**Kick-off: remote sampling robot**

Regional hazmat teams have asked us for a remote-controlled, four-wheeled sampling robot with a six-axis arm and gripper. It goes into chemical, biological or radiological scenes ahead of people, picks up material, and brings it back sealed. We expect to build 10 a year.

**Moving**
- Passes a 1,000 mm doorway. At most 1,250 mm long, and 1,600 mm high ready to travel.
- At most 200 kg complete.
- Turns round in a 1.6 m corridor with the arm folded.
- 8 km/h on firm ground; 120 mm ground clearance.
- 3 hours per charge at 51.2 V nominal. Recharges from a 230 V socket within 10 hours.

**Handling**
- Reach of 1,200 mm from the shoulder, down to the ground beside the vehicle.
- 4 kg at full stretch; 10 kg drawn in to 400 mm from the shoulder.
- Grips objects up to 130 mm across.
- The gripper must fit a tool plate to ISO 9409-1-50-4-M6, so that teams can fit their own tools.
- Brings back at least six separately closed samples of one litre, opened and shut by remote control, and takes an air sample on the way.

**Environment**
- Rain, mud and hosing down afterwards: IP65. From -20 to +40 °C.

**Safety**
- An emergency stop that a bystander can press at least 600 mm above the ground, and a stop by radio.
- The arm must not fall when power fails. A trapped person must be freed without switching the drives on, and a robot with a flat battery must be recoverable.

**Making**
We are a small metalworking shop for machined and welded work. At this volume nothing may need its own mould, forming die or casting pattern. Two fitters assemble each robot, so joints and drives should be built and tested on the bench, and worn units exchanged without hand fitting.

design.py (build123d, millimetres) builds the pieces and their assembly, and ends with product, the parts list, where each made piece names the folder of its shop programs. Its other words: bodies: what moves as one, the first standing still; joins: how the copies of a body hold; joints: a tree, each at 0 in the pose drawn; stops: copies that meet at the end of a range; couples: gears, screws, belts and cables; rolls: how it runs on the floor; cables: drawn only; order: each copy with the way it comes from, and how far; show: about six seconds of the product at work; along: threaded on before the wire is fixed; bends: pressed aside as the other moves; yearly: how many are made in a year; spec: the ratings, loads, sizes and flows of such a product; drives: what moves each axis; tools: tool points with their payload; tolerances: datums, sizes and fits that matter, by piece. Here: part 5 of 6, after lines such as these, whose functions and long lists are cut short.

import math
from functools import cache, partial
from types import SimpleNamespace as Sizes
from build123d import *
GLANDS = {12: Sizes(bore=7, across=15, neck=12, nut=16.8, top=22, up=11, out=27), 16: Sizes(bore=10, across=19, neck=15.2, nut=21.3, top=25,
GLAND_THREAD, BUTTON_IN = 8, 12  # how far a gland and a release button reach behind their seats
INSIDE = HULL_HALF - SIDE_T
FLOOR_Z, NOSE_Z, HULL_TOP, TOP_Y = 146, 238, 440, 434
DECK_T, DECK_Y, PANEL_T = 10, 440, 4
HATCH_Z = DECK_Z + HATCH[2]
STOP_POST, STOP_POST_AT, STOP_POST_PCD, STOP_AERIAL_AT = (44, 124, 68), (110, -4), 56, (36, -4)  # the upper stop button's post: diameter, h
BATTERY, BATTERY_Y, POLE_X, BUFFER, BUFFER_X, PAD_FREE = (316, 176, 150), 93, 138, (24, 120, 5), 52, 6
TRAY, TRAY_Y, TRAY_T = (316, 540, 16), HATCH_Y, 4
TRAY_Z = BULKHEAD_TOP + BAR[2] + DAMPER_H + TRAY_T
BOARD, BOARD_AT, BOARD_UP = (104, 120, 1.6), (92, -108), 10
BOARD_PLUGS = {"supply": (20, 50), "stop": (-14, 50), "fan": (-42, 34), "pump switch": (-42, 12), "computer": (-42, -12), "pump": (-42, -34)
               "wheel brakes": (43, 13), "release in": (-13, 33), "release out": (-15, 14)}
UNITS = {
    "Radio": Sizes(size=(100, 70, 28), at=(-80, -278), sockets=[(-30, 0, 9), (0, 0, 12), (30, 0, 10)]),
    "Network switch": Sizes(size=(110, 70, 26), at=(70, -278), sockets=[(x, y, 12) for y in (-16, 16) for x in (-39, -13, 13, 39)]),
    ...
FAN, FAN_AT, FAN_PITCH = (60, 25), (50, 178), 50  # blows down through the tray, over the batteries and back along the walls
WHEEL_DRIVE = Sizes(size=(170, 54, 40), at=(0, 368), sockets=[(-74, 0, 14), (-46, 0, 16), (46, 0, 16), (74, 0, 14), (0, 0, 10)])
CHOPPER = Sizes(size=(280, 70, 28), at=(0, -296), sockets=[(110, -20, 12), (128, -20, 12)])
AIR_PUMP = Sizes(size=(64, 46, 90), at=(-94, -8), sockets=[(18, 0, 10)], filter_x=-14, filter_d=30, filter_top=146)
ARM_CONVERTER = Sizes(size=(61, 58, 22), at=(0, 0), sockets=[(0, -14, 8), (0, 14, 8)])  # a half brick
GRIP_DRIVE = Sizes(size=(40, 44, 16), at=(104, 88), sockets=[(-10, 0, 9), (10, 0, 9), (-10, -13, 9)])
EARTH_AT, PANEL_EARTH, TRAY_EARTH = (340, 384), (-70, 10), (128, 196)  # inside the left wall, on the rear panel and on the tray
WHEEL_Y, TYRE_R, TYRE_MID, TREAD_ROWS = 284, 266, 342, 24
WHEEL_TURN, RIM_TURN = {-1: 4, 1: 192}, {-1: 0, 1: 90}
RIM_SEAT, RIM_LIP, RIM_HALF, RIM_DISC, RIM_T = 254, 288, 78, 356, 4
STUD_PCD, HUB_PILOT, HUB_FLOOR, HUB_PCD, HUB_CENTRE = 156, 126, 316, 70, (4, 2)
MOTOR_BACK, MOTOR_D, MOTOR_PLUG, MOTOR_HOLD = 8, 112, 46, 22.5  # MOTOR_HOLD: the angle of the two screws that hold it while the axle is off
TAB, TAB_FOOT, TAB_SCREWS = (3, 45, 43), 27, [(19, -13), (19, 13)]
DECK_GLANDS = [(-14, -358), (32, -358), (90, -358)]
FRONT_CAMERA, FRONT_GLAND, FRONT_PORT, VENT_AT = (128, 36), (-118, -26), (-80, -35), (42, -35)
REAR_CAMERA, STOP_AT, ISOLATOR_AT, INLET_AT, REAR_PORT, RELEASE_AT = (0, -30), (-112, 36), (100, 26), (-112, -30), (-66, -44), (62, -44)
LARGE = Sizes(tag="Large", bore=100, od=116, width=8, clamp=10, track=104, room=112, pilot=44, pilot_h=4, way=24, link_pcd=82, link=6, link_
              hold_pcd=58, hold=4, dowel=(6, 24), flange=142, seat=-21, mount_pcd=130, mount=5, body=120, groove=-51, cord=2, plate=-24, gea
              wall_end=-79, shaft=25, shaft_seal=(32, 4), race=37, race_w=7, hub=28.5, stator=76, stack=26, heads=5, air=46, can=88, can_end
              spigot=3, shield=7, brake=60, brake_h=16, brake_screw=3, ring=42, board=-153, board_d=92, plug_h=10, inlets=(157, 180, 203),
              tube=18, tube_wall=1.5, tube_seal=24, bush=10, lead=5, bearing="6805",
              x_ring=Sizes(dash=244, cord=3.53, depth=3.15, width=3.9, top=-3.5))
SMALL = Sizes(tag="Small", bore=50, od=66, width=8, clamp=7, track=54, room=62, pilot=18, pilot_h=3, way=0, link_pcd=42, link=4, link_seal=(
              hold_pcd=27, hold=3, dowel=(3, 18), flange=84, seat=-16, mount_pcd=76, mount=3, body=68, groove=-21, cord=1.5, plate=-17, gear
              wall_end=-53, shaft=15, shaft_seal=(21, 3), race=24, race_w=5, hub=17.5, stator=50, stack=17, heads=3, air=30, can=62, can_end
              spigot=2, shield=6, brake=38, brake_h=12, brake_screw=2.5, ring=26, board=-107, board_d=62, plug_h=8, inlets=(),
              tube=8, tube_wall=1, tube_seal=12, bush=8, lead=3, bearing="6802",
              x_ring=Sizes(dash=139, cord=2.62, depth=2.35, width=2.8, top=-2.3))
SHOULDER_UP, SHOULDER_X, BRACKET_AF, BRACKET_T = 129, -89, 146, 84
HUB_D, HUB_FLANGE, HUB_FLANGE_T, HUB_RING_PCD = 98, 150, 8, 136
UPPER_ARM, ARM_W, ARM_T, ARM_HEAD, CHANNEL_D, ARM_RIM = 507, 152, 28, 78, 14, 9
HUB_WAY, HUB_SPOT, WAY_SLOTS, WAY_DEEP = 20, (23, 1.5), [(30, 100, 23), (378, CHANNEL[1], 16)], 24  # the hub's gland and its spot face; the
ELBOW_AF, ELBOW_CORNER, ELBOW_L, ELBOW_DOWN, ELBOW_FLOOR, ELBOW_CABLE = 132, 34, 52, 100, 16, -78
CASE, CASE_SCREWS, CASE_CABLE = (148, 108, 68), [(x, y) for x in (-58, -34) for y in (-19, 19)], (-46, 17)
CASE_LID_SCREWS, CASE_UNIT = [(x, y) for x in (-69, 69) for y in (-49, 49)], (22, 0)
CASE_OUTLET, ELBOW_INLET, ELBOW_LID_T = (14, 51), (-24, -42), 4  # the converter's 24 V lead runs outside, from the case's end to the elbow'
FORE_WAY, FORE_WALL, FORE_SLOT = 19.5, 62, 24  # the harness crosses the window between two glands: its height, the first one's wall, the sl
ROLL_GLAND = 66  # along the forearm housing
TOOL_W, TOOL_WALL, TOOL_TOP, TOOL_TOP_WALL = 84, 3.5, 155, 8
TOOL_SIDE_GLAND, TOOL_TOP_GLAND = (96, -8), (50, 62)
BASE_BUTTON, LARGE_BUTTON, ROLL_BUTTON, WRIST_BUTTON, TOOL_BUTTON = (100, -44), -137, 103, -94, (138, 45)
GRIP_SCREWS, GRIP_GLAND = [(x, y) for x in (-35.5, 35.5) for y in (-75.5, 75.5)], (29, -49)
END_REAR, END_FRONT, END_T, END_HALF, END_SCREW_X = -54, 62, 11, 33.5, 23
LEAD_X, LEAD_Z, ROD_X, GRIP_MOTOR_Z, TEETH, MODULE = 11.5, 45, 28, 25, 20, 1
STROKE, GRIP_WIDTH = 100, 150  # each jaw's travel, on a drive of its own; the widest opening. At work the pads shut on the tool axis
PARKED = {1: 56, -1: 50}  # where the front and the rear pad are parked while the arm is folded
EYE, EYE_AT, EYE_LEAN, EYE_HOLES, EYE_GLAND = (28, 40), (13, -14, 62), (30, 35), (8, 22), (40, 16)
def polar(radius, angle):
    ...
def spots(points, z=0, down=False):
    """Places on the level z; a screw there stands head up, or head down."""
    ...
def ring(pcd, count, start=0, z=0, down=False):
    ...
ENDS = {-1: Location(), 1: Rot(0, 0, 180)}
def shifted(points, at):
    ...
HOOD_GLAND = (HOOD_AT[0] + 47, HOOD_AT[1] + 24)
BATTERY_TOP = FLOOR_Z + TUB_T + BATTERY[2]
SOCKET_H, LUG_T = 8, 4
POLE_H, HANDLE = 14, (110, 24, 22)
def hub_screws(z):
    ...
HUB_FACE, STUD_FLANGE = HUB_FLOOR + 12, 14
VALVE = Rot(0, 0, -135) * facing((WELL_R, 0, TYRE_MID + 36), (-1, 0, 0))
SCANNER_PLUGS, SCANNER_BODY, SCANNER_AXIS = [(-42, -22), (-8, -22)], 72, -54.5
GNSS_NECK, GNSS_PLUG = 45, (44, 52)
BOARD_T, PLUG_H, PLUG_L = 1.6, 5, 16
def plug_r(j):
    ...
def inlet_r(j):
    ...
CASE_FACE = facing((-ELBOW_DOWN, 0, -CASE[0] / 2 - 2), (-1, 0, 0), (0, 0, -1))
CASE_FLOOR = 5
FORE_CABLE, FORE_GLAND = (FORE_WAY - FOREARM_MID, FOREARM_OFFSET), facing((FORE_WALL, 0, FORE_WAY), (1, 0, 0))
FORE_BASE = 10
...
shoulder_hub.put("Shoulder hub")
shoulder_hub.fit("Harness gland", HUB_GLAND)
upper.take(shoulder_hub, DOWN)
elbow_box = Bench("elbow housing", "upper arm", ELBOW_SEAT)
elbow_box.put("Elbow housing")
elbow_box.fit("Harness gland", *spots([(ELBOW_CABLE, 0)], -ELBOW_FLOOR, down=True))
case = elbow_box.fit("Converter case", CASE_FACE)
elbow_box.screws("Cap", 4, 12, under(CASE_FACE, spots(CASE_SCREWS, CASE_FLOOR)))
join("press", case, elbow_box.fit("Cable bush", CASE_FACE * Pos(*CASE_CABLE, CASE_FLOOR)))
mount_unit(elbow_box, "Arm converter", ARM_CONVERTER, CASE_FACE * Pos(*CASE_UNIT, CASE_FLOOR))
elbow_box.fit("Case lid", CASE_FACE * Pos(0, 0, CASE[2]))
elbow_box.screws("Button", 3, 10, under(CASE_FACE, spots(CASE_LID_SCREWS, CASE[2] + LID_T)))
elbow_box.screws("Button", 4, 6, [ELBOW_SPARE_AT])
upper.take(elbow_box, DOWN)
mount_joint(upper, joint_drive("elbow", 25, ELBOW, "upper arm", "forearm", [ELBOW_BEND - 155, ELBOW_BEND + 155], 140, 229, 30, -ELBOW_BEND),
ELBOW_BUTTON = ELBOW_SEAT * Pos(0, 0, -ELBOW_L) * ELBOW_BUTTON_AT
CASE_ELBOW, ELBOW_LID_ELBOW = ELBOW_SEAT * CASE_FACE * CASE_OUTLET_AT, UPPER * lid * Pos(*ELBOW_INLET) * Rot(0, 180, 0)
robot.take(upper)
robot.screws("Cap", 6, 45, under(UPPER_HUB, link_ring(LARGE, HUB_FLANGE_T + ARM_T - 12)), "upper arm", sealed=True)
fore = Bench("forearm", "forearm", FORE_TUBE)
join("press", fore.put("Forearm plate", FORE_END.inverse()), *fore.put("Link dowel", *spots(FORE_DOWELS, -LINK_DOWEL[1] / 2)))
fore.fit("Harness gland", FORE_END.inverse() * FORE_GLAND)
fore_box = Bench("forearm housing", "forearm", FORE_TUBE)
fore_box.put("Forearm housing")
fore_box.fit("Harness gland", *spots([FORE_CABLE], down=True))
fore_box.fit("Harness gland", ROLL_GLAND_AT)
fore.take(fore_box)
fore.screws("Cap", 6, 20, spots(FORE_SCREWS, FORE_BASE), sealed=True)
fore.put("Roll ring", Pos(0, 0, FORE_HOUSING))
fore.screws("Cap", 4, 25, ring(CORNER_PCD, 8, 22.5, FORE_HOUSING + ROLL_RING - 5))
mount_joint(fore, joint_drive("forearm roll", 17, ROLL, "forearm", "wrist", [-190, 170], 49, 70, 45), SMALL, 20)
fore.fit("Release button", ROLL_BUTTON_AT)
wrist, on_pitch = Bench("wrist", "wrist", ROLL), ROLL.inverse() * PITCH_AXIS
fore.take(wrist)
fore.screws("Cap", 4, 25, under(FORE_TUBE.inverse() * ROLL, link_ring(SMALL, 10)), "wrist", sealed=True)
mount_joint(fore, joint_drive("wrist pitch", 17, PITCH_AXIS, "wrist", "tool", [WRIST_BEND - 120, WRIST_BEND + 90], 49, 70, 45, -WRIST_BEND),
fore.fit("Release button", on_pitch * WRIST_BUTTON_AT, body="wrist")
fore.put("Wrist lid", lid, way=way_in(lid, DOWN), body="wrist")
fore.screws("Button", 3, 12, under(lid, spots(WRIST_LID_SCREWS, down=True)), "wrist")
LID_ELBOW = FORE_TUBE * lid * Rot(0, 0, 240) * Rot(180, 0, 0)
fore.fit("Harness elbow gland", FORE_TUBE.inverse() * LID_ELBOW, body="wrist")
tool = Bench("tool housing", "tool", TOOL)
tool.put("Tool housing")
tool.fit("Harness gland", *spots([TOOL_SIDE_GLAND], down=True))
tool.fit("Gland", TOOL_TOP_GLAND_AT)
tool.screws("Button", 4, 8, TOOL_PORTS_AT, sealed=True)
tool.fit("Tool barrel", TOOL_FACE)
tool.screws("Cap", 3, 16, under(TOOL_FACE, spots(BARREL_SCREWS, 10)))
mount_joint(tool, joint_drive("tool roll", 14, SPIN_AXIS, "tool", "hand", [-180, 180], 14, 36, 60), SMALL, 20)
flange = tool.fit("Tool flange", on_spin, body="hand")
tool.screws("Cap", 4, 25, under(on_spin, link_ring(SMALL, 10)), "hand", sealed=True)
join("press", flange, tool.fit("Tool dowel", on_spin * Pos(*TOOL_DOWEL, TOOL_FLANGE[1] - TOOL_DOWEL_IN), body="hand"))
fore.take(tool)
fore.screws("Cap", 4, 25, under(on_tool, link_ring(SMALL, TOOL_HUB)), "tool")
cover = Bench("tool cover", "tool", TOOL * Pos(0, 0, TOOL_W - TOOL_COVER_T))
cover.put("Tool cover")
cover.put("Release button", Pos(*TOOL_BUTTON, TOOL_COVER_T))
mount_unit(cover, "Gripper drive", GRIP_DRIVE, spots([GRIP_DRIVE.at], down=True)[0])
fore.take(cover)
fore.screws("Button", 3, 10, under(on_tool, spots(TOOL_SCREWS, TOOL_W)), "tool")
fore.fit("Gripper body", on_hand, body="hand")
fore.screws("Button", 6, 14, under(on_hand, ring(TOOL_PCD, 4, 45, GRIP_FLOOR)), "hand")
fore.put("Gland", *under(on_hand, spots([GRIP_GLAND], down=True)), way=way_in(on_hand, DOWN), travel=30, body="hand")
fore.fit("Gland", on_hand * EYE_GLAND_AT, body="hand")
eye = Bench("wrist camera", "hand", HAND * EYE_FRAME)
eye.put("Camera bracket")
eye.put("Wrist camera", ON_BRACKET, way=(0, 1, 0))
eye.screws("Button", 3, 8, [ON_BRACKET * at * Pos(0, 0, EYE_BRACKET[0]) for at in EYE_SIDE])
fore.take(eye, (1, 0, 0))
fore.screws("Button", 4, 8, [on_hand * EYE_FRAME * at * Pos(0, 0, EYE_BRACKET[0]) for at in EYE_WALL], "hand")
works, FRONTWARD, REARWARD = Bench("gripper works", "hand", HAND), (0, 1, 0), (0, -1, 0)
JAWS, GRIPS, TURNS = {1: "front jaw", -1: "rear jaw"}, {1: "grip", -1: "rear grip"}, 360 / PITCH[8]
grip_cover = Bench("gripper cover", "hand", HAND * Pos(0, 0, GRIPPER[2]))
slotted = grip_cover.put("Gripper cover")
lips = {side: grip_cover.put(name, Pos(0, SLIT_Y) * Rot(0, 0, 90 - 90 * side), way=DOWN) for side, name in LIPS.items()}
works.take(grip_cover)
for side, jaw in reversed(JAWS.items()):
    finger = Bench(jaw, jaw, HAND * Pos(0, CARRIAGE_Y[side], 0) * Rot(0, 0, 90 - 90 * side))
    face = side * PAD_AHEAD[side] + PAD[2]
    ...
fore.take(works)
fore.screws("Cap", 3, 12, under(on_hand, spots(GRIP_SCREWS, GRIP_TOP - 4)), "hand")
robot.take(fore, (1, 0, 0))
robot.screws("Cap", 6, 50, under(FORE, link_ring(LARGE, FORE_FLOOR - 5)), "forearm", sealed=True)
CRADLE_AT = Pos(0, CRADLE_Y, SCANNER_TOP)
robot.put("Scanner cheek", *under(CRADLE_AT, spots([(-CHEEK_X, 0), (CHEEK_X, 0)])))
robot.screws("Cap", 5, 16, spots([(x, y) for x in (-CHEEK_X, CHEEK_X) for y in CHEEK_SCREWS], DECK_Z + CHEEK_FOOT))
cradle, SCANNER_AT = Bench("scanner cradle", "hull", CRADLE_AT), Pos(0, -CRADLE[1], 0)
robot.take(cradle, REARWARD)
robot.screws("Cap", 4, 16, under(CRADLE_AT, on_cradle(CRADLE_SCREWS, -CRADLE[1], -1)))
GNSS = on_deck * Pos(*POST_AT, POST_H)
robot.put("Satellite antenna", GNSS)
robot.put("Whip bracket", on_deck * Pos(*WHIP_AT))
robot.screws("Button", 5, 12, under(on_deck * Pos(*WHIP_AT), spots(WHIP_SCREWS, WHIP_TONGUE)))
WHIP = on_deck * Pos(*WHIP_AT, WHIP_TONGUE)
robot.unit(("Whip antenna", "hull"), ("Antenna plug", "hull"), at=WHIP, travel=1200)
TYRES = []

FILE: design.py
for key, frame in AXLES.items():
    wheel, at = WHEELS[key], frame * SPIN[key]
    hub = Bench(f"{wheel} hub", wheel, at)
    hub.put("Hub")
    hub.screws("Cap", 10, 35, ring(STUD_PCD, 4, 0, RIM_DISC - STUD_FLANGE, down=True))
    robot.take(hub)
    robot.screws("Cap", 8, 22, under(at, hub_screws(HUB_FACE)), wheel)
    TYRES.append([wheel, robot.unit(("Tyre", wheel), ("Rim", wheel), ("Valve", wheel, VALVE), at=at * Rot(0, 0, RIM_TURN[key[0]]), way=(key[1], 0, 0))[0]])
    robot.fit("Wheel nut", *under(at, ring(STUD_PCD, 4, 0, RIM_DISC + RIM_T)), body=wheel)


# ---------------------------------------------------------------- cables
RED, GREY, WHITE, SIGNAL, NETWORK = "red rubber", "grey rubber", "white rubber", "#6a4a9c rubber", "blue rubber"
EARTHED = "green-yellow rubber"
HULL = Location()
# In the hull, leads of 6 and 9 that are red or black are single cores, of 10 and 25 mm2; all others are sheathed, and hold their own return.
# The arm's harness is one PUR robot cable up to the elbow, with 2 x 2.5 mm2, and a thinner one beyond. Both carry 48 V, 24 V, the release line, the stop channels, CAN and Ethernet.
# The jacket is whole wherever the weather reaches it, and every gland seals on it. Inside the sealed housings it is stripped, and the loose cores bear the joints' twist.
HARNESS, HARNESS_CORES, HYBRID, HYBRID_CORES, BUNDLE, BUTTON_LEAD = 9.8, 8.2, 9, 7, 3.2, 2.5
BEND, ALONG_CAN = 3.05, LARGE.can / 2 + 4.5  # the tightest bend, in diameters; the radius at which the harness passes a large motor


def socket(name, k):
    unit = UNITS[name]
    return [(*shifted([unit.sockets[k][:2]], unit.at)[0], TRAY_Z + unit.size[2] + SOCKET_H)]


def header(name):
    return [(*shifted([BOARD_PLUGS[name]], BOARD_AT)[0], TRAY_Z + BOARD_UP + BOARD[2])]


def tail(frame, *points):
    return [tuple(at) for _, at in on("hull", frame, *points)]


def on_top(frame, unit, k, *rises):
    """A unit's socket, and points straight out from it."""
    return [tuple((frame * Pos(*unit.sockets[k][:2], unit.size[2] + SOCKET_H + rise)).position) for rise in (0, *rises)]


def behind_panel(end, at, depth, run):
    return tail(PANELS[end], (*at, PANEL_T - depth), (*at, PANEL_T - depth - run))


def inlet(k, radius=0, turned=0):
    """A socket on the front of a large drive, and the corners of a lead that comes along the motor, or in from that radius; leads that share it are turned apart."""
    j = LARGE
    way = ((inlet_r(j), 21.5), (radius, 21.5)) if radius else ((inlet_r(j), 6.5), (ALONG_CAN, 19))
    return [(*polar(r, j.inlets[k] + turned), j.board + PLUG_H + rise) for r, rise in ((inlet_r(j), 0), *way)]


def plug_z(j):
    return j.board - BOARD_T - j.plug_h / 2


def flat_plug(j, end, *runs):
    """One end of the plug on a drive's back, and points straight out from it."""
    return [(end * (PLUG_L / 2 + run), -plug_r(j), plug_z(j)) for run in (0, *runs)]


def wire(d, finish, level, start, end, bend=None):
    """In the hull: from each end to a level under the deck, and across."""
    cable(d, *on("hull", HULL, *start, (*start[-1][:2], level), (*end[-1][:2], level), *end[::-1]), finish=finish, bend=bend)


def aside(points, x=0, y=0):
    """For leads that share a plug."""
    return [(u + x, v + y, z) for u, v, z in points]


def to_base(d, finish, level, start, *end):
    """From the tray to a level, and from there to the base's drive."""
    cable(d, *on("hull", HULL, *start, (*start[-1][:2], level)), *on("hull", BASE_DRIVE, *end), finish=finish, bend=3.1 * d)


def wheel_socket(end, k, *rises):
    return on_top(ON_TUB * ENDS[-end] * Pos(*WHEEL_DRIVE.at), WHEEL_DRIVE, k, *rises)


POLE_Z, UNDER_TRAY, POLE_END = BATTERY_TOP + POLE_H - 5, TRAY_Z - TRAY_T - 10, BATTERY_Y - 13
TRAY_END = TRAY_Y + TRAY[1] / 2 + 38
cable(9, *on("hull", HULL, (POLE_X, -POLE_END, POLE_Z), (POLE_X, POLE_END, POLE_Z)), finish=RED)
wire(9, RED, 402, [(-POLE_X, BATTERY_Y + 13, POLE_Z), (-POLE_X, 125, POLE_Z), (-POLE_X, 170, UNDER_TRAY), (-POLE_X, TRAY_END, UNDER_TRAY)], socket("Main fuse", 0))
wire(9, RUBBER, 426, [(-POLE_X, -POLE_END, POLE_Z), (-POLE_X, -60, POLE_Z), (-119, 0, UNDER_TRAY), (-119, TRAY_END, UNDER_TRAY)], socket("Bus block", 9))
wire(9, RED, 412, socket("Main fuse", 1), behind_panel(1, (ISOLATOR_AT[0] + 13, ISOLATOR_AT[1]), 52, 36))
wire(9, RED, 416, behind_panel(1, (ISOLATOR_AT[0] - 13, ISOLATOR_AT[1]), 52, 56), socket("Bus block", 5))
wire(9, RED, 414, socket("Bus block", 0), socket("Contactor", 0))
wire(9, RED, 414, socket("Contactor", 1), socket("Second contactor", 0))
wire(9, RED, 424, socket("Second contactor", 1), socket("Bus block", 6))
for k, (x, level, finish) in enumerate(((-3, 412, RED), (3, 418, RUBBER))):
    wire(6, finish, level, aside(socket("Bus block", 1), x), on_top(ON_TUB * Pos(*CHOPPER.at), CHOPPER, k, 19) + [(CHOPPER.sockets[k][0], -WHEEL_DRIVE.at[1], FLOOR_Z + 61)])
wire(7, GREY, 420, behind_panel(1, INLET_AT, 24, 50), socket("Charger", 0))
cable(3, *on("hull", HULL, *behind_panel(1, (INLET_AT[0] - 6, INLET_AT[1]), 24, 30), (INSIDE - 50, EARTH_AT[0] + 40, EARTH_AT[1])), *on("hull", EARTH, (0, 0, 50), (0, 0, 14)), finish=EARTHED)
for stud in (tail(PANELS[1], *[(*PANEL_EARTH, -z) for z in (14, 44)]), [(*TRAY_EARTH, TRAY_Z + z) for z in (14, 46)]):
    cable(3, *on("hull", HULL, *stud), *on("hull", EARTH, (0, 0, 42), (0, 0, 14)), finish=EARTHED)
wire(3, SIGNAL, 402, socket("Charger", 2), socket("Computer", 8))
wire(6, RED, 412, socket("Charger", 1), socket("Main fuse", 2))
wire(6, RUBBER, 420, socket("Charger", 3), socket("Bus block", 2))
wire(5, RED, 394, socket("Bus block", 4), socket("Converter", 0))
wire(5, RED, 394, socket("Converter", 1), header("supply"))
for k, (d, finish, level, end) in enumerate(((4, RED, 404, header("stop")), (5, GREY, 408, behind_panel(1, STOP_AT, 44, 28)), (5, GREY, 416, tail(stop.frame, (0, 0, STOP_POST[1] - 44))), (5, GREY, 404, socket("Stop receiver", 0)),
                                             (4, SIGNAL, 402, socket("Computer", 9)), (4, GREY, 412, socket("Contactor", 2)), (4, GREY, 420, socket("Second contactor", 2)),
                                             *[(4, GREY, 426, aside(wheel_socket(end, 3 if end < 0 else 0), 2.5)) for end in (-1, 1)])):
    wire(d, finish, level, socket("Safety relay", k), end)
wire(5, RED, 410, header("wheel brakes"), socket("Safety relay", 10))
wire(4, WHITE, 420, socket("Stop receiver", 1), [(*STOP_AERIAL_AT, HATCH_Z - 14)])
wire(3, RED, 404, header("fan"), [(*FAN_AT, TRAY_Z + FAN[1])])
wire(4, SIGNAL, 400, header("pump switch"), socket("Computer", 6))
wire(4, RED, 400, aside(behind_panel(1, RELEASE_AT, 14, 18), -2) + [(-84, 398, 300)], wheel_socket(-1, 4))
cable(4, *on("hull", HULL, *aside(behind_panel(1, RELEASE_AT, 14, 30), 2), *wheel_socket(1, 4, 50)[::-1]), finish=RED)
wire(4, RED, 406, behind_panel(1, RELEASE_AT, 14, 20) + [(-96, 392, 296)], header("release in"))
for name, unit, k in (("computer", "Computer", 5), ("switch", "Network switch", 7), ("radio", "Radio", 0)):
    wire(4, RED, 400, header(name), socket(unit, k))

for end, way, port in ((-1, 3, 2), (1, 8, 3)):
    for x, level, finish in ((-3, 402, RED), (3, 408, RUBBER)):
        wire(6, finish, level, aside(socket("Bus block", way), x), aside(wheel_socket(end, 0 if end < 0 else 3), x))
    wire(4, SIGNAL, 420, socket("Computer", port), aside(wheel_socket(end, 3 if end < 0 else 0), -2.5))
    for side in (-1, 1):
        plug = (side * MOTOR_PLUG, end * (WHEEL_Y + MOTOR_D / 2 + 6), TYRE_R)
        for d, x, finish in ((7, -3, "orange rubber"), (5, 4, SIGNAL)):
            cable(d, *on("hull", HULL, *aside([plug, (plug[0], end * WHEEL_DRIVE.at[1], TYRE_R), *wheel_socket(end, 1 + (side == end))], x)), finish=finish)
to_base(7, RUBBER, 392, socket("Bus block", 7), *inlet(1, 90)[::-1])
to_base(4, SIGNAL, 424, socket("Computer", 7), *inlet(0, 90)[::-1])
to_base(4, GREY, 428, socket("Safety relay", 9), *inlet(2, 90, 3)[::-1])
to_base(4, RED, 422, header("release out"), *inlet(2, 90, -3)[::-1])
PAST_DRIVE = [(*polar(r, a), LARGE.board + z) for a, r, z in ((215, 49.5, 6), (240, 51.5, -5), (270, 49.5, -7), (295, 48, -7), (315, 39, -7.5))]  # the Ethernet pairs pass each drive uncut
to_base(BUNDLE, NETWORK, 430, socket("Network switch", 6), (*polar(150, 188), -75), *PAST_DRIVE)
wire(4, NETWORK, 406, socket("Computer", 1), socket("Network switch", 4))
wire(4, NETWORK, 388, socket("Radio", 1), socket("Network switch", 0))
wire(4, NETWORK, 412, behind_panel(-1, FRONT_CAMERA, 8, 50), socket("Network switch", 3))
wire(4, NETWORK, 416, behind_panel(1, REAR_CAMERA, 8, 40) + [(64, 404, 296)], socket("Network switch", 5))
wire(4, NETWORK, 426, behind_panel(1, REAR_PORT, 14, 20) + [(88, 404, 296)], socket("Network switch", 1))
wire(4, SIGNAL, 422, behind_panel(-1, FRONT_PORT, 14, 56), socket("Computer", 4))
wire(4, RED, 420, header("pump"), on_top(on_hatch * Pos(*AIR_PUMP.at), AIR_PUMP, 0, 22) + [(*HOOD_GLAND, HATCH_Z + AIR_PUMP.size[2] + SOCKET_H + 22)])
SCANNER_LEAD = [tail(CRADLE_AT * SCANNER_AT, (x, y, 52), (x, y, 72)) for x, y in SCANNER_PLUGS]
wire(5, "#4f9a55 rubber", 410, socket("Network switch", 2), SCANNER_LEAD[0] + [(*DECK_GLANDS[0], 576)], 30)
wire(5, "#cfd6c4 rubber", 404, header("scanner"), SCANNER_LEAD[1] + [(*DECK_GLANDS[1], 580)], 30)
wire(5, WHITE, 414, socket("Computer", 0), tail(GNSS, (GNSS_PLUG[0] + 2, -14, GNSS_PLUG[1]), (GNSS_PLUG[0] + 26, -14, GNSS_PLUG[1])) + [(DECK_GLANDS[2][0], DECK_GLANDS[2][1], 530)], 24)
wire(5, RUBBER, 398, socket("Radio", 2), tail(WHIP, (0, 0, -196), (0, 0, -212), (32, -22, -212)) + tail(PANELS[-1], (*FRONT_GLAND, 44), (*FRONT_GLAND, -50)))


def coil(body, frame, *corners):
    """Corners as (angle, radius, z); the cable runs inside them."""
    return on(body, frame, *[(*polar(r, a), z) for a, r, z in corners])


def through_tube(body, frame):
    """From a large drive's plug through nearly two loose turns into the cable tube: with them, 700 mm share the joint's twist."""
    j = LARGE
    turns = [(292.5 + 45 * k, plug_r(j) / math.cos(math.radians(22.5)), plug_z(j) - 1.4 * k) for k in range(1, 12)]
    hook = [(a, r, j.tube_end + z) for a, r, z in ((115, 47, -19), (144, 48, -26), (176, 57, -33), (228, 31, -27), (259, 11, -13), (36, 2, 1), (0, 0, 50))]
    return on(body, frame, *flat_plug(j, 1, 12)) + coil(body, frame, *turns, *hook)


def into_link(d, height, to):
    """From the cable tube round a quarter turn into a link, as far as a gland."""
    return (0, 0, height - BEND * d), (0, 0, height), (BEND * d, 0, height), (to, 0, height)


def release_lead(body, button, frame, j, *way):
    """From a button's back to its drive's front."""
    end = (frame.inverse() * button * Pos(0, 0, -BUTTON_IN)).position
    cable(BUTTON_LEAD, *on(body, frame, tuple(end), *way, (*j.release_plug, way[-1][2] if way else end.Z), (*j.release_plug, j.board + 3)), finish=RED, bend=BEND * BUTTON_LEAD)


OVER_TURN, HUB_INLET, ELBOW_OUTLET = SHOULDER_X + 6.6, HUB_D / 2 - HUB_SPOT[1] - GLAND_THREAD, -ELBOW_FLOOR - GLANDS[16].top
cable(HARNESS_CORES, *through_tube("hull", BASE_DRIVE), *on("turret", BASE, (0, 0, -20)), *on("turret", SHOULDER, (-80, 0, OVER_TURN), *[(-ALONG_CAN, 0, OVER_TURN - z) for z in (0, BEND * HARNESS_CORES)], *inlet(1)[::-1]), bend=6 * HARNESS_CORES)
cable(HARNESS_CORES, *through_tube("turret", SHOULDER), *on("upper arm", UPPER_HUB, *into_link(HARNESS_CORES, HUB_WAY, HUB_INLET)), bend=6 * HARNESS_CORES)
cable(HARNESS, *on("upper arm", UPPER, *[(x, 0, HUB_WAY - HUB_FLANGE_T) for x in (HUB_INLET, 82)], *[(x, 0, CHANNEL_D - 5.5) for x in (112, 350)], *[(x, 0, WAY_DEEP - 5.5) for x in (385, UPPER_ARM + ELBOW_CABLE)]),
      *on("upper arm", ELBOW_SEAT, (ELBOW_CABLE, 0, ELBOW_OUTLET)), bend=BEND * HARNESS)
cable(HARNESS_CORES, *on("upper arm", ELBOW_SEAT, *[(ELBOW_CABLE, 0, ELBOW_OUTLET - z) for z in (0, 14)]), *on("upper arm", ELBOW, (-inlet_r(LARGE), 0, -135), inlet(1)[0]), bend=BEND * HARNESS_CORES)
for body, frame in (("turret", SHOULDER), ("upper arm", ELBOW)):
    cable(BUNDLE, *on(body, frame, (-ALONG_CAN, 0, inlet(1)[2][2]), *PAST_DRIVE), finish=NETWORK, bend=30)
CONVERTER_LEADS = [on("upper arm", ELBOW_SEAT, *on_top(CASE_FACE * Pos(*CASE_UNIT, CASE_FLOOR), ARM_CONVERTER, k, 16)) for k in (0, 1)]
ELBOW_MOUTH = [(GLANDS[12].out + run, 0, GLANDS[12].up) for run in (0, 18)]
cable(4, *CONVERTER_LEADS[0], *on("upper arm", ELBOW_SEAT * CASE_FACE, (*CASE_CABLE, CASE_OUTLET[1]), (*CASE_CABLE, -22)), *on("upper arm", ELBOW, (-72, -22, -106), *inlet(2)[::-1]), finish=RED, bend=BEND * 4)
cable(4, *CONVERTER_LEADS[1], *on("upper arm", CASE_ELBOW, (0, 0, 0)), finish=NETWORK)
cable(4, *on("upper arm", CASE_ELBOW, *ELBOW_MOUTH), *on("upper arm", ELBOW_LID_ELBOW, (60, -8, 22), *ELBOW_MOUTH[::-1]), finish=NETWORK, bend=40)
cable(4, *on("upper arm", ELBOW_LID_ELBOW, (0, 0, 0)), *on("upper arm", ELBOW, (*ELBOW_INLET, plug_z(LARGE)), *flat_plug(LARGE, -1)), finish=NETWORK)
cable(HYBRID_CORES, *through_tube("upper arm", ELBOW), *on("forearm", FORE, *into_link(HYBRID_CORES, FORE_WAY, FORE_WALL - GLAND_THREAD)), bend=6 * HYBRID_CORES)
cable(HYBRID, *on("forearm", FORE * FORE_GLAND, (0, 0, -GLAND_THREAD)), *on("forearm", FORE_TUBE, (*FORE_CABLE, FORE_BASE)))
cable(HYBRID_CORES, *on("forearm", FORE_TUBE, (*FORE_CABLE, FORE_BASE), (*FORE_CABLE, 20), (-30, -plug_r(SMALL), 50)), *on("forearm", ROLL, *flat_plug(SMALL, -1, 22)[::-1]), bend=6 * HYBRID_CORES)
WRIST_INLET, ROLL_OUTLET, THROUGH_GLAND = PITCH_AXIS * WRIST_GLAND_AT, FORE_TUBE * ROLL_GLAND_AT, [(0, 0, -GLAND_THREAD), (0, 0, GLANDS[16].top)]
cable(HYBRID_CORES, *on("forearm", ROLL, *flat_plug(SMALL, 1, 28)), *on("forearm", FORE_TUBE, (40, 16, 74), (0, 20, ROLL_GLAND)), *on("forearm", ROLL_OUTLET, THROUGH_GLAND[0]), bend=80)
cable(HYBRID, *on("forearm", ROLL_OUTLET, *THROUGH_GLAND, (0, 0, 60)),
      *coil("forearm", FORE_TUBE, (116, 108, 112), *[(a, 80, 138) for a in range(160, 386, 45)], (430, 76, 144), (475, 72, 150)),
      *coil("wrist", FORE_TUBE, *[(a, 71, 155) for a in range(520, 701, 45)], (745, 76, 170), (775, 98, 205)), *on("wrist", WRIST_INLET, (0, 0, 51), *THROUGH_GLAND[::-1]), bend=80)
FLAT = plug_z(SMALL)
cable(BUNDLE, *on("forearm", ROLL, *[(x, y - plug_r(SMALL), FLAT + z) for x, y, z in ((-24, 0, -2), (-13, -7.5, 0), (13, -7.5, 0), (24, 2, 0))]), finish=NETWORK)
# In the wrist housing the cores run in three bundles: supply with the stop channels, return with CAN, and Ethernet.
LID_FACE = WRIST_BACK - WRIST_LID_T - 1
for shift, finish in ((-1.7, RED), (1.7, RUBBER)):
    beside_plug = [[(x, y + shift, z) for x, y, z in flat_plug(SMALL, end, 24 - shift)] for end in (-1, 1)]
    cable(BUNDLE, *on("wrist", WRIST_INLET * Pos(Vector(way_in(WRIST_GLAND_AT.inverse(), (*polar(1, 225), 0))) * -shift), (0, 0, -8), (0, 0, -18.5)), *coil("wrist", PITCH_AXIS, (180, 37 - shift, -92)), *on("wrist", PITCH_AXIS, *beside_plug[0][::-1]), finish=finish, bend=12)
    cable(BUNDLE, *on("wrist", PITCH_AXIS, *beside_plug[1], (32 - shift, -0.9 * shift, FLAT), (-0.5, -0.9 * shift, FLAT), (-0.5, -0.9 * shift, LID_FACE)), finish=finish, bend=BEND * BUNDLE)
cable(BUNDLE, *on("wrist", WRIST_INLET, (0, 0, -8), (0, 0, -18.5)), *coil("wrist", PITCH_AXIS, (115, 37, FLAT)), *on("wrist", PITCH_AXIS, (0, 0, FLAT), (0, 0, LID_FACE)), finish=NETWORK, bend=BEND * BUNDLE)
# The loop over the wrist pitch joint is 315 long between its glands; at the end of the range, the way round the lid with bends of three diameters takes 290.
WRIST_LOOP = [*on("wrist", LID_ELBOW, *[(x, 0, GLANDS[16].up) for x in (GLANDS[16].out, 80)]),
              *on("tool", TOOL, (132, 16, -192), (152, 56, -134), (*TOOL_SIDE_GLAND, -68), (*TOOL_SIDE_GLAND, -GLANDS[16].top))]
cable(HYBRID, *WRIST_LOOP, *on("tool", TOOL, (*TOOL_SIDE_GLAND, GLAND_THREAD)), bend=50)
cable(HYBRID_CORES, *on("tool", TOOL, (*TOOL_SIDE_GLAND, GLAND_THREAD), (*TOOL_SIDE_GLAND, 18), (TOOL_SIDE_GLAND[0] - 19, -2, TOOL_W - 12)), *on("tool", SPIN_AXIS, *flat_plug(SMALL, -1, 22)[::-1]), bend=50)
TOOL_LID, TOOL_OUTLET = TOOL * Pos(0, 0, TOOL_W - TOOL_COVER_T), TOOL * TOOL_TOP_GLAND_AT
GRIP_SOCKETS = [on("tool", TOOL_LID, *on_top(spots([GRIP_DRIVE.at], down=True)[0], GRIP_DRIVE, k, 22)) for k in (1, 0, 2)]
cable(4, *on("tool", SPIN_AXIS, *flat_plug(SMALL, 1, 16)), *on("tool", TOOL, (116, 20, 18)), *GRIP_SOCKETS[0][::-1], finish=RED)
for channel in GRIP_SOCKETS[1:]:
    cable(BUNDLE, *channel, *on("tool", TOOL, (72, 58, 35)), *on("tool", TOOL_OUTLET, (0, 0, -62), (0, 0, -8)))
cable(BUNDLE, *on("tool", TOOL, (*TOOL_SIDE_GLAND, 8), (*TOOL_SIDE_GLAND, 26)), *on("tool", TOOL_OUTLET, (0, 0, -44), (0, 0, -8)), finish=NETWORK)
# The lead to gripper and camera lies loose enough round the barrel to wind on by half a turn.
cable(7, *on("tool", TOOL_OUTLET, (0, 0, -8), (0, 0, 22), (0, 0, 55)),
      *coil("tool", BARREL, (70, 60, 37), (35, 60, 13), *[(a, 58, 13) for a in range(-10, -101, -45)], (-145, 72, 22), (-190, 76, 44)),
      *coil("hand", BARREL, (-235, 68, 52), (-280, 62, 51), (-322, 63, 32), (-365, 62, 28), (-402, 70, 42)), *on("hand", HAND, (*GRIP_GLAND, -38), (*GRIP_GLAND, -22), (*GRIP_GLAND, 8)), bend=60)
GRIP_PLUG_X, GRIP_PLUG_Y = GRIP_GLAND[0], END_REAR + GRIP_MOTOR[1] - GRIP_PLUG
cable(BUNDLE, *on("hand", HAND, (*GRIP_GLAND, 8), (*GRIP_GLAND, GRIP_MOTOR_Z), (GRIP_PLUG_X, GRIP_PLUG_Y, GRIP_MOTOR_Z)))
cable(BUNDLE, *on("hand", HAND, (*GRIP_GLAND, 8), (*GRIP_GLAND, 21), (GRIP_PLUG_X - 3, -10, 11), (-GRIP_PLUG_X, -10, 11), *[(-GRIP_PLUG_X, GRIP_PLUG_Y - y, GRIP_MOTOR_Z) for y in (8, 0)]), bend=BEND * BUNDLE)
cable(BUNDLE, *on("hand", HAND, (*GRIP_GLAND, 8), (*GRIP_GLAND, 19), (GRIP_GLAND[0] + 2, 0, 13), (GRIP_GLAND[0] + 2, EYE_GLAND[0], 13), (0, *EYE_GLAND)), *on("hand", HAND * EYE_GLAND_AT, (0, 0, 36)),
      *on("hand", HAND, (-90, -14, 8)), *on("hand", HAND * EYE_FRAME * ON_BRACKET, (0, 0, -24), (0, 0, -8)), bend=BEND * BUNDLE)
release_lead("hull", PANELS[1] * Pos(*BASE_BUTTON, PANEL_T), BASE_DRIVE, LARGE, (-10, 100, -175), (0, 70, LARGE_BUTTON))
release_lead("turret", SHOULDER_BUTTON, SHOULDER, LARGE)
release_lead("upper arm", ELBOW_BUTTON, ELBOW, LARGE)
release_lead("forearm", FORE_TUBE * ROLL_BUTTON_AT, ROLL, SMALL)
release_lead("wrist", PITCH_AXIS * WRIST_BUTTON_AT, PITCH_AXIS, SMALL)
release_lead("tool", TOOL * Pos(*TOOL_BUTTON, TOOL_W), SPIN_AXIS, SMALL, (0, TOOL_BUTTON[1], -95))

TO_JAR, CAP_TURN = 32.2, 270
OVER_TAB = {"shoulder": 1.8, "elbow": 41.8, "wrist pitch": 17.9}
# The tool roll alone turns the cap; the arm only follows the thread's rise.
AT_TAB = {"cap 3": 0, "tool roll": TO_JAR + 90, "shoulder": 1.1, "elbow": 37.7, "wrist pitch": 22.7}
UNSCREW = {"cap 3": CAP_TURN, "tool roll": TO_JAR + 90 - CAP_TURN, "shoulder": 1.2, "elbow": 38, "wrist pitch": 22.3}
AJAR, ON_TAB = ({GRIPS[side]: (side * gap / 2 - PARKED[side]) * TURNS for side in JAWS} for gap in (26, TAB[0]))
WIDE = {GRIPS[side]: (y - PARKED[side]) * TURNS for side, y in ((1, REARMOST[1] + STROKE), (-1, REARMOST[-1]))}
SHOW = [{"move": {"roll": 500, "shoulder": 8, "elbow": 70, "wrist pitch": 10}, "seconds": 1},
        {"move": {"base": TO_JAR, "forearm roll": -180, "tool roll": AT_TAB["tool roll"], **AJAR}, "seconds": 1},
        {"move": OVER_TAB, "seconds": 0.5},
        {"move": AT_TAB, "seconds": 0.3},
        {"move": ON_TAB, "seconds": 0.2},
        *[{"move": pose, "seconds": 0.8} for pose in (UNSCREW, AT_TAB)],
        {"move": AJAR, "seconds": 0.2},
        {"move": OVER_TAB, "seconds": 0.2},
        {"move": {"shoulder": 8, "elbow": 80}, "seconds": 0.4},
        {"move": {"base": -85, "shoulder": -30, "elbow": 90, "forearm roll": 0, "wrist pitch": 120, "tool roll": 0, **WIDE}, "seconds": 1.2},
        {"move": {"shoulder": -87, "elbow": 100, "wrist pitch": 158}, "seconds": 0.9},
        {"move": AJAR, "seconds": 0.4},
        {"move": {"shoulder": -30, "elbow": 70, "wrist pitch": 140}, "seconds": 0.7}]

if __name__ == "__main__":
    piece = {name: maker() for name, maker in MAKERS.items()}
    assembly = Compound(children=[
        *[at * piece["Deck"] for at in PLACES["Deck"]],  # Deck
        *[at * piece["Hatch"] for at in PLACES["Hatch"]],  # Hatch
        *[at * piece["Fuse lid"] for at in PLACES["Fuse lid"]],  # Fuse lid
        *[at * piece["Front panel"] for at in PLACES["Front panel"]],  # Front panel
        *[at * piece["Rear panel"] for at in PLACES["Rear panel"]],  # Rear panel
        *[at * piece["Hull side"] for at in PLACES["Hull side"]],  # Hull side
        *[at * piece["Axle housing"] for at in PLACES["Axle housing"]],  # Axle housing
        *[at * piece["Base collar"] for at in PLACES["Base collar"]],  # Base collar
        *[at * piece["Turntable hub"] for at in PLACES["Turntable hub"]],  # Turntable hub
        *[at * piece["Turntable"] for at in PLACES["Turntable"]],  # Turntable
        *[at * piece["Shoulder bracket"] for at in PLACES["Shoulder bracket"]],  # Shoulder bracket
        *[at * piece["Service cover"] for at in PLACES["Service cover"]],  # Service cover
        *[at * piece["Motor tube"] for at in PLACES["Motor tube"]],  # Motor tube
        *[at * piece["Motor lid"] for at in PLACES["Motor lid"]],  # Motor lid
        *[at * piece["Shoulder hub"] for at in PLACES["Shoulder hub"]],  # Shoulder hub
        *[at * piece["Upper arm"] for at in PLACES["Upper arm"]],  # Upper arm
        *[at * piece["Arm cover"] for at in PLACES["Arm cover"]],  # Arm cover
        *[at * piece["Elbow housing"] for at in PLACES["Elbow housing"]],  # Elbow housing
        *[at * piece["Elbow tube"] for at in PLACES["Elbow tube"]],  # Elbow tube
        *[at * piece["Elbow lid"] for at in PLACES["Elbow lid"]],  # Elbow lid
        *[at * piece["Converter case"] for at in PLACES["Converter case"]],  # Converter case
        *[at * piece["Case lid"] for at in PLACES["Case lid"]],  # Case lid
        *[at * piece["Forearm plate"] for at in PLACES["Forearm plate"]],  # Forearm plate
        *[at * piece["Forearm housing"] for at in PLACES["Forearm housing"]],  # Forearm housing
        *[at * piece["Roll ring"] for at in PLACES["Roll ring"]],  # Roll ring
        *[at * piece["Wrist bracket"] for at in PLACES["Wrist bracket"]],  # Wrist bracket
        *[at * piece["Wrist housing"] for at in PLACES["Wrist housing"]],  # Wrist housing
        *[at * piece["Wrist lid"] for at in PLACES["Wrist lid"]],  # Wrist lid
        *[at * piece["Tool housing"] for at in PLACES["Tool housing"]],  # Tool housing
        *[at * piece["Tool cover"] for at in PLACES["Tool cover"]],  # Tool cover
        *[at * piece["Tool barrel"] for at in PLACES["Tool barrel"]],  # Tool barrel
        *[at * piece["Tool flange"] for at in PLACES["Tool flange"]],  # Tool flange
        *[at * piece["Gripper body"] for at in PLACES["Gripper body"]],  # Gripper body
        *[at * piece["Gripper cover"] for at in PLACES["Gripper cover"]],  # Gripper cover
        *[at * piece["Hull tub"] for at in PLACES["Hull tub"]],  # Hull tub
        *[at * piece["Bulkhead"] for at in PLACES["Bulkhead"]],  # Bulkhead
        *[at * piece["Sample box"] for at in PLACES["Sample box"]],  # Sample box
        *[at * piece["Sample box lid"] for at in PLACES["Sample box lid"]],  # Sample box lid
        *[at * piece["Jar tab"] for at in PLACES["Jar tab"]],  # Jar tab
        *[at * piece["Camera bracket"] for at in PLACES["Camera bracket"]],  # Camera bracket
        *[at * piece["Bumper"] for at in PLACES["Bumper"]],  # Bumper
        *[at * piece["Type plate"] for at in PLACES["Type plate"]],  # Type plate
        *[at * piece["Battery bar"] for at in PLACES["Battery bar"]],  # Battery bar
        *[at * piece["Hub"] for at in PLACES["Hub"]],  # Hub
        *[at * piece["Cradle back"] for at in PLACES["Cradle back"]],  # Cradle back
        *[at * piece["Cradle shelf"] for at in PLACES["Cradle shelf"]],  # Cradle shelf
        *[at * piece["Cradle foot"] for at in PLACES["Cradle foot"]],  # Cradle foot
        *[at * piece["Scanner cheek"] for at in PLACES["Scanner cheek"]],  # Scanner cheek
        *[at * piece["Base ring"] for at in PLACES["Base ring"]],  # Base ring
        *[at * piece["Rear end plate"] for at in PLACES["Rear end plate"]],  # Rear end plate
        *[at * piece["Front end plate"] for at in PLACES["Front end plate"]],  # Front end plate
        *[at * piece["Tray"] for at in PLACES["Tray"]],  # Tray
        *[at * piece["Whip bracket"] for at in PLACES["Whip bracket"]],  # Whip bracket
        *[at * piece["Panel gasket"] for at in PLACES["Panel gasket"]],  # Panel gasket
        *[at * piece["Fuse gasket"] for at in PLACES["Fuse gasket"]],  # Fuse gasket
        *[at * piece["Battery pad"] for at in PLACES["Battery pad"]],  # Battery pad
        *[at * piece["Battery buffer"] for at in PLACES["Battery buffer"]],  # Battery buffer
        *[at * piece["Side buffer"] for at in PLACES["Side buffer"]],  # Side buffer
        *[at * piece["Jaw pad"] for at in PLACES["Jaw pad"]],  # Jaw pad
        *[at * piece["Power board"] for at in PLACES["Power board"]],  # Power board
        *[at * piece["Sampler hood"] for at in PLACES["Sampler hood"]],  # Sampler hood
        *[at * piece["Stop post"] for at in PLACES["Stop post"]],  # Stop post
        *[at * piece["Jar rack"] for at in PLACES["Jar rack"]],  # Jar rack
        *[at * piece["Jar cap"] for at in PLACES["Jar cap"]],  # Jar cap
        *[at * piece["Grey jar cap"] for at in PLACES["Grey jar cap"]],  # Grey jar cap
        *[at * piece["Axle"] for at in PLACES["Axle"]],  # Axle
        *[at * piece["Antenna post"] for at in PLACES["Antenna post"]],  # Antenna post
        *[at * piece["Lead screw"] for at in PLACES["Lead screw"]],  # Lead screw
        *[at * piece["Gear"] for at in PLACES["Gear"]],  # Gear
        *[at * piece["Bronze gear"] for at in PLACES["Bronze gear"]],  # Bronze gear
        *[at * piece["Carriage"] for at in PLACES["Carriage"]],  # Carriage
        *[at * piece["Front jaw"] for at in PLACES["Front jaw"]],  # Front jaw
        *[at * piece["Rear jaw"] for at in PLACES["Rear jaw"]],  # Rear jaw
        *[at * piece["Tyre"] for at in PLACES["Tyre"]],  # Tyre
        *[at * piece["Rim"] for at in PLACES["Rim"]],  # Rim
        *[at * piece["Valve"] for at in PLACES["Valve"]],  # Valve
        *[at * piece["Wheel gearmotor"] for at in PLACES["Wheel gearmotor"]],  # Wheel gearmotor
        *[at * piece["Wheel gearmotor output"] for at in PLACES["Wheel gearmotor output"]],  # Wheel gearmotor output
        *[at * piece["Taper cup"] for at in PLACES["Taper cup"]],  # Taper cup
        *[at * piece["Taper cone"] for at in PLACES["Taper cone"]],  # Taper cone
        *[at * piece["Axle seal"] for at in PLACES["Axle seal"]],  # Axle seal
        *[at * piece["Axle nut"] for at in PLACES["Axle nut"]],  # Axle nut
        *[at * piece["Tow eye"] for at in PLACES["Tow eye"]],  # Tow eye
        *[at * piece["Wheel nut"] for at in PLACES["Wheel nut"]],  # Wheel nut
        *[at * piece["Tab nut"] for at in PLACES["Tab nut"]],  # Tab nut
        *[at * piece["Hatch cord"] for at in PLACES["Hatch cord"]],  # Hatch cord
        *[at * piece["Axle O-ring"] for at in PLACES["Axle O-ring"]],  # Axle O-ring
        *[at * piece["Base O-ring"] for at in PLACES["Base O-ring"]],  # Base O-ring
        *[at * piece["Table O-ring"] for at in PLACES["Table O-ring"]],  # Table O-ring
        *[at * piece["Bracket O-ring"] for at in PLACES["Bracket O-ring"]],  # Bracket O-ring
        *[at * piece["Limiter"] for at in PLACES["Limiter"]],  # Limiter
        *[at * piece["Battery"] for at in PLACES["Battery"]],  # Battery
        *[at * piece["Damper"] for at in PLACES["Damper"]],  # Damper
        *[at * piece["Board spacer"] for at in PLACES["Board spacer"]],  # Board spacer
        *[at * piece["Box post"] for at in PLACES["Box post"]],  # Box post
        *[at * piece["Radio"] for at in PLACES["Radio"]],  # Radio
        *[at * piece["Network switch"] for at in PLACES["Network switch"]],  # Network switch
        *[at * piece["Safety relay"] for at in PLACES["Safety relay"]],  # Safety relay
        *[at * piece["Stop receiver"] for at in PLACES["Stop receiver"]],  # Stop receiver
        *[at * piece["Computer"] for at in PLACES["Computer"]],  # Computer
        *[at * piece["Charger"] for at in PLACES["Charger"]],  # Charger
        *[at * piece["Converter"] for at in PLACES["Converter"]],  # Converter
        *[at * piece["Main fuse"] for at in PLACES["Main fuse"]],  # Main fuse
        *[at * piece["Contactor"] for at in PLACES["Contactor"]],  # Contactor
        *[at * piece["Second contactor"] for at in PLACES["Second contactor"]],  # Second contactor
        *[at * piece["Bus block"] for at in PLACES["Bus block"]],  # Bus block
        *[at * piece["Wheel drive"] for at in PLACES["Wheel drive"]],  # Wheel drive
        *[at * piece["Brake chopper"] for at in PLACES["Brake chopper"]],  # Brake chopper
        *[at * piece["Fan"] for at in PLACES["Fan"]],  # Fan
        *[at * piece["Stop aerial"] for at in PLACES["Stop aerial"]],  # Stop aerial
        *[at * piece["Air pump"] for at in PLACES["Air pump"]],  # Air pump
        *[at * piece["Arm converter"] for at in PLACES["Arm converter"]],  # Arm converter
        *[at * piece["Gripper drive"] for at in PLACES["Gripper drive"]],  # Gripper drive
        *[at * piece["Isolator"] for at in PLACES["Isolator"]],  # Isolator
        *[at * piece["Stop button"] for at in PLACES["Stop button"]],  # Stop button
        *[at * piece["Mains inlet"] for at in PLACES["Mains inlet"]],  # Mains inlet
        *[at * piece["Stop button nut"] for at in PLACES["Stop button nut"]],  # Stop button nut
        *[at * piece["Mains inlet nut"] for at in PLACES["Mains inlet nut"]],  # Mains inlet nut
        *[at * piece["Vent"] for at in PLACES["Vent"]],  # Vent
        *[at * piece["Sensor port"] for at in PLACES["Sensor port"]],  # Sensor port
        *[at * piece["Brake release socket"] for at in PLACES["Brake release socket"]],  # Brake release socket
        *[at * piece["Earth stud"] for at in PLACES["Earth stud"]],  # Earth stud
        *[at * piece["Cable bush"] for at in PLACES["Cable bush"]],  # Cable bush
        *[at * piece["Gland"] for at in PLACES["Gland"]],  # Gland
        *[at * piece["Elbow gland"] for at in PLACES["Elbow gland"]],  # Elbow gland
        *[at * piece["Harness gland"] for at in PLACES["Harness gland"]],  # Harness gland
        *[at * piece["Harness elbow gland"] for at in PLACES["Harness elbow gland"]],  # Harness elbow gland
        *[at * piece["Release button"] for at in PLACES["Release button"]],  # Release button
        *[at * piece["Camera"] for at in PLACES["Camera"]],  # Camera
        *[at * piece["Wrist camera"] for at in PLACES["Wrist camera"]],  # Wrist camera
        *[at * piece["Scanner"] for at in PLACES["Scanner"]],  # Scanner
        *[at * piece["Scanner window"] for at in PLACES["Scanner window"]],  # Scanner window
        *[at * piece["Scanner data plug"] for at in PLACES["Scanner data plug"]],  # Scanner data plug
        *[at * piece["Scanner supply plug"] for at in PLACES["Scanner supply plug"]],  # Scanner supply plug
        *[at * piece["Satellite antenna"] for at in PLACES["Satellite antenna"]],  # Satellite antenna
        *[at * piece["Whip antenna"] for at in PLACES["Whip antenna"]],  # Whip antenna
        *[at * piece["Antenna plug"] for at in PLACES["Antenna plug"]],  # Antenna plug
        *[at * piece["Jar"] for at in PLACES["Jar"]],  # Jar
        *[at * piece["Cap liner"] for at in PLACES["Cap liner"]],  # Cap liner
        *[at * piece["Grip motor"] for at in PLACES["Grip motor"]],  # Grip motor
        *[at * piece["Grip motor shaft"] for at in PLACES["Grip motor shaft"]],  # Grip motor shaft
        *[at * piece["Screw bearing inner"] for at in PLACES["Screw bearing inner"]],  # Screw bearing inner
        *[at * piece["Screw bearing outer"] for at in PLACES["Screw bearing outer"]],  # Screw bearing outer
        *[at * piece["Screw bearing shim"] for at in PLACES["Screw bearing shim"]],  # Screw bearing shim
        *[at * piece["Guide rod"] for at in PLACES["Guide rod"]],  # Guide rod
        *[at * piece["Wiper lip"] for at in PLACES["Wiper lip"]],  # Wiper lip
        *[at * piece["Rear wiper lip"] for at in PLACES["Rear wiper lip"]],  # Rear wiper lip
        *[at * piece["Set screw"] for at in PLACES["Set screw"]],  # Set screw
        *[at * piece["Tool dowel"] for at in PLACES["Tool dowel"]],  # Tool dowel
        *[at * piece["Link dowel"] for at in PLACES["Link dowel"]],  # Link dowel
        *[at * piece["Wrist dowel"] for at in PLACES["Wrist dowel"]],  # Wrist dowel

        *[at * piece["Hub dowel"] for at in PLACES["Hub dowel"]],  # Hub dowel
        *[at * piece["Large outer clamp"] for at in PLACES["Large outer clamp"]],  # Large outer clamp
        *[at * piece["Large inner clamp"] for at in PLACES["Large inner clamp"]],  # Large inner clamp
        *[at * piece["Large end shield"] for at in PLACES["Large end shield"]],  # Large end shield
        *[at * piece["Large rotor shaft"] for at in PLACES["Large rotor shaft"]],  # Large rotor shaft
        *[at * piece["Large cable tube"] for at in PLACES["Large cable tube"]],  # Large cable tube
        *[at * piece["Large stator"] for at in PLACES["Large stator"]],  # Large stator
        *[at * piece["Large rotor"] for at in PLACES["Large rotor"]],  # Large rotor
        *[at * piece["Large rotor bearing inner"] for at in PLACES["Large rotor bearing inner"]],  # Large rotor bearing inner
        *[at * piece["Large output bearing inner"] for at in PLACES["Large output bearing inner"]],  # Large output bearing inner
        *[at * piece["Large rotor bearing outer"] for at in PLACES["Large rotor bearing outer"]],  # Large rotor bearing outer
        *[at * piece["Large output bearing outer"] for at in PLACES["Large output bearing outer"]],  # Large output bearing outer
        *[at * piece["Large output seal"] for at in PLACES["Large output seal"]],  # Large output seal
        *[at * piece["Large input seal"] for at in PLACES["Large input seal"]],  # Large input seal
        *[at * piece["Large tube seal"] for at in PLACES["Large tube seal"]],  # Large tube seal
        *[at * piece["Large tube bush"] for at in PLACES["Large tube bush"]],  # Large tube bush
        *[at * piece["Large O-ring"] for at in PLACES["Large O-ring"]],  # Large O-ring
        *[at * piece["Large clamp O-ring"] for at in PLACES["Large clamp O-ring"]],  # Large clamp O-ring
        *[at * piece["Large link O-ring"] for at in PLACES["Large link O-ring"]],  # Large link O-ring
        *[at * piece["Large lead bush"] for at in PLACES["Large lead bush"]],  # Large lead bush
        *[at * piece["Large bearing shim"] for at in PLACES["Large bearing shim"]],  # Large bearing shim
        *[at * piece["Large brake"] for at in PLACES["Large brake"]],  # Large brake
        *[at * piece["Large brake disc"] for at in PLACES["Large brake disc"]],  # Large brake disc
        *[at * piece["Large motor encoder ring"] for at in PLACES["Large motor encoder ring"]],  # Large motor encoder ring
        *[at * piece["Large output encoder ring"] for at in PLACES["Large output encoder ring"]],  # Large output encoder ring
        *[at * piece["Large servo drive"] for at in PLACES["Large servo drive"]],  # Large servo drive
        *[at * piece["Large drive spacer"] for at in PLACES["Large drive spacer"]],  # Large drive spacer
        *[at * piece["Large dowel"] for at in PLACES["Large dowel"]],  # Large dowel
        *[at * piece["Small outer clamp"] for at in PLACES["Small outer clamp"]],  # Small outer clamp
        *[at * piece["Small inner clamp"] for at in PLACES["Small inner clamp"]],  # Small inner clamp
        *[at * piece["Small end shield"] for at in PLACES["Small end shield"]],  # Small end shield
        *[at * piece["Small rotor shaft"] for at in PLACES["Small rotor shaft"]],  # Small rotor shaft
        *[at * piece["Small cable tube"] for at in PLACES["Small cable tube"]],  # Small cable tube
        *[at * piece["Small stator"] for at in PLACES["Small stator"]],  # Small stator
        *[at * piece["Small rotor"] for at in PLACES["Small rotor"]],  # Small rotor
        *[at * piece["Small rotor bearing inner"] for at in PLACES["Small rotor bearing inner"]],  # Small rotor bearing inner
        *[at * piece["Small output bearing inner"] for at in PLACES["Small output bearing inner"]],  # Small output bearing inner
        *[at * piece["Small rotor bearing outer"] for at in PLACES["Small rotor bearing outer"]],  # Small rotor bearing outer
        *[at * piece["Small output bearing outer"] for at in PLACES["Small output bearing outer"]],  # Small output bearing outer
        *[at * piece["Small output seal"] for at in PLACES["Small output seal"]],  # Small output seal
        *[at * piece["Small input seal"] for at in PLACES["Small input seal"]],  # Small input seal
        *[at * piece["Small tube seal"] for at in PLACES["Small tube seal"]],  # Small tube seal
        *[at * piece["Small tube bush"] for at in PLACES["Small tube bush"]],  # Small tube bush
        *[at * piece["Small O-ring"] for at in PLACES["Small O-ring"]],  # Small O-ring
        *[at * piece["Small clamp O-ring"] for at in PLACES["Small clamp O-ring"]],  # Small clamp O-ring
        *[at * piece["Small link O-ring"] for at in PLACES["Small link O-ring"]],  # Small link O-ring
        *[at * piece["Small lead bush"] for at in PLACES["Small lead bush"]],  # Small lead bush
        *[at * piece["Small bearing shim"] for at in PLACES["Small bearing shim"]],  # Small bearing shim
        *[at * piece["Small brake"] for at in PLACES["Small brake"]],  # Small brake
        *[at * piece["Small brake disc"] for at in PLACES["Small brake disc"]],  # Small brake disc
        *[at * piece["Small motor encoder ring"] for at in PLACES["Small motor encoder ring"]],  # Small motor encoder ring
        *[at * piece["Small output encoder ring"] for at in PLACES["Small output encoder ring"]],  # Small output encoder ring
        *[at * piece["Small servo drive"] for at in PLACES["Small servo drive"]],  # Small servo drive
        *[at * piece["Small drive spacer"] for at in PLACES["Small drive spacer"]],  # Small drive spacer
        *[at * piece["Small dowel"] for at in PLACES["Small dowel"]],  # Small dowel
        *[at * piece["Ring screw"] for at in PLACES["Ring screw"]],  # Ring screw
        *[at * piece["Joint housing 32"] for at in PLACES["Joint housing 32"]],  # Joint housing 32
        *[at * piece["Output flange 32"] for at in PLACES["Output flange 32"]],  # Output flange 32
        *[at * piece["Friction shim 32"] for at in PLACES["Friction shim 32"]],  # Friction shim 32
        *[at * piece["Circular spline 32"] for at in PLACES["Circular spline 32"]],  # Circular spline 32
        *[at * piece["Flexspline 32"] for at in PLACES["Flexspline 32"]],  # Flexspline 32
        *[at * piece["Wave generator 32"] for at in PLACES["Wave generator 32"]],  # Wave generator 32
        *[at * piece["Joint housing 25"] for at in PLACES["Joint housing 25"]],  # Joint housing 25
        *[at * piece["Output flange 25"] for at in PLACES["Output flange 25"]],  # Output flange 25
        *[at * piece["Friction shim 25"] for at in PLACES["Friction shim 25"]],  # Friction shim 25
        *[at * piece["Circular spline 25"] for at in PLACES["Circular spline 25"]],  # Circular spline 25
        *[at * piece["Flexspline 25"] for at in PLACES["Flexspline 25"]],  # Flexspline 25
        *[at * piece["Wave generator 25"] for at in PLACES["Wave generator 25"]],  # Wave generator 25
        *[at * piece["Joint housing 17"] for at in PLACES["Joint housing 17"]],  # Joint housing 17
        *[at * piece["Output flange 17"] for at in PLACES["Output flange 17"]],  # Output flange 17
        *[at * piece["Friction shim 17"] for at in PLACES["Friction shim 17"]],  # Friction shim 17
        *[at * piece["Circular spline 17"] for at in PLACES["Circular spline 17"]],  # Circular spline 17
        *[at * piece["Flexspline 17"] for at in PLACES["Flexspline 17"]],  # Flexspline 17
        *[at * piece["Wave generator 17"] for at in PLACES["Wave generator 17"]],  # Wave generator 17
        *[at * piece["Joint housing 14"] for at in PLACES["Joint housing 14"]],  # Joint housing 14
        *[at * piece["Output flange 14"] for at in PLACES["Output flange 14"]],  # Output flange 14
        *[at * piece["Friction shim 14"] for at in PLACES["Friction shim 14"]],  # Friction shim 14
        *[at * piece["Circular spline 14"] for at in PLACES["Circular spline 14"]],  # Circular spline 14
        *[at * piece["Flexspline 14"] for at in PLACES["Flexspline 14"]],  # Flexspline 14
        *[at * piece["Wave generator 14"] for at in PLACES["Wave generator 14"]],  # Wave generator 14
        *[at * piece["Sealed cap screw M5x12"] for at in PLACES["Sealed cap screw M5x12"]],  # Sealed cap screw M5x12
        *[at * piece["Sealed countersunk screw M5x12"] for at in PLACES["Sealed countersunk screw M5x12"]],  # Sealed countersunk screw M5x12
        *[at * piece["Countersunk screw M4x20"] for at in PLACES["Countersunk screw M4x20"]],  # Countersunk screw M4x20
        *[at * piece["Sealed cap screw M8x35"] for at in PLACES["Sealed cap screw M8x35"]],  # Sealed cap screw M8x35
        *[at * piece["Sealed cap screw M8x22"] for at in PLACES["Sealed cap screw M8x22"]],  # Sealed cap screw M8x22
        *[at * piece["Cap screw M4x16"] for at in PLACES["Cap screw M4x16"]],  # Cap screw M4x16
        *[at * piece["Button screw M4x8"] for at in PLACES["Button screw M4x8"]],  # Button screw M4x8
        *[at * piece["Button screw M4x30"] for at in PLACES["Button screw M4x30"]],  # Button screw M4x30
        *[at * piece["Button screw M3x6"] for at in PLACES["Button screw M3x6"]],  # Button screw M3x6
        *[at * piece["Button screw M5x10"] for at in PLACES["Button screw M5x10"]],  # Button screw M5x10
        *[at * piece["Sealed cap screw M4x10"] for at in PLACES["Sealed cap screw M4x10"]],  # Sealed cap screw M4x10
        *[at * piece["Sealed button screw M4x8"] for at in PLACES["Sealed button screw M4x8"]],  # Sealed button screw M4x8
        *[at * piece["Sealed button screw M5x12"] for at in PLACES["Sealed button screw M5x12"]],  # Sealed button screw M5x12
        *[at * piece["Cap screw M5x10"] for at in PLACES["Cap screw M5x10"]],  # Cap screw M5x10
        *[at * piece["Button screw M4x10"] for at in PLACES["Button screw M4x10"]],  # Button screw M4x10
        *[at * piece["Button screw M4x12"] for at in PLACES["Button screw M4x12"]],  # Button screw M4x12
        *[at * piece["Sealed button screw M4x12"] for at in PLACES["Sealed button screw M4x12"]],  # Sealed button screw M4x12
        *[at * piece["Cap screw M8x55"] for at in PLACES["Cap screw M8x55"]],  # Cap screw M8x55
        *[at * piece["Cap screw M5x12"] for at in PLACES["Cap screw M5x12"]],  # Cap screw M5x12
        *[at * piece["Cap screw M3x25"] for at in PLACES["Cap screw M3x25"]],  # Cap screw M3x25
        *[at * piece["Cap screw M5x25"] for at in PLACES["Cap screw M5x25"]],  # Cap screw M5x25
        *[at * piece["Sealed cap screw M6x35"] for at in PLACES["Sealed cap screw M6x35"]],  # Sealed cap screw M6x35
        *[at * piece["Countersunk screw M6x20"] for at in PLACES["Countersunk screw M6x20"]],  # Countersunk screw M6x20
        *[at * piece["Button screw M3x8"] for at in PLACES["Button screw M3x8"]],  # Button screw M3x8
        *[at * piece["Button screw M4x6"] for at in PLACES["Button screw M4x6"]],  # Button screw M4x6
        *[at * piece["Cap screw M6x16"] for at in PLACES["Cap screw M6x16"]],  # Cap screw M6x16
        *[at * piece["Cap screw M5x22"] for at in PLACES["Cap screw M5x22"]],  # Cap screw M5x22
        *[at * piece["Cap screw M8x14"] for at in PLACES["Cap screw M8x14"]],  # Cap screw M8x14
        *[at * piece["Cap screw M4x100"] for at in PLACES["Cap screw M4x100"]],  # Cap screw M4x100
        *[at * piece["Cap screw M4x12"] for at in PLACES["Cap screw M4x12"]],  # Cap screw M4x12
        *[at * piece["Button screw M3x10"] for at in PLACES["Button screw M3x10"]],  # Button screw M3x10
        *[at * piece["Cap screw M5x50"] for at in PLACES["Cap screw M5x50"]],  # Cap screw M5x50
        *[at * piece["Cap screw M5x110"] for at in PLACES["Cap screw M5x110"]],  # Cap screw M5x110
        *[at * piece["Sealed cap screw M6x45"] for at in PLACES["Sealed cap screw M6x45"]],  # Sealed cap screw M6x45
        *[at * piece["Sealed cap screw M6x20"] for at in PLACES["Sealed cap screw M6x20"]],  # Sealed cap screw M6x20
        *[at * piece["Cap screw M4x25"] for at in PLACES["Cap screw M4x25"]],  # Cap screw M4x25
        *[at * piece["Cap screw M3x12"] for at in PLACES["Cap screw M3x12"]],  # Cap screw M3x12
        *[at * piece["Cap screw M3x10"] for at in PLACES["Cap screw M3x10"]],  # Cap screw M3x10
        *[at * piece["Cap screw M2_5x16"] for at in PLACES["Cap screw M2_5x16"]],  # Cap screw M2_5x16
        *[at * piece["Cap screw M3x20"] for at in PLACES["Cap screw M3x20"]],  # Cap screw M3x20
        *[at * piece["Cap screw M5x20"] for at in PLACES["Cap screw M5x20"]],  # Cap screw M5x20
        *[at * piece["Sealed cap screw M4x25"] for at in PLACES["Sealed cap screw M4x25"]],  # Sealed cap screw M4x25
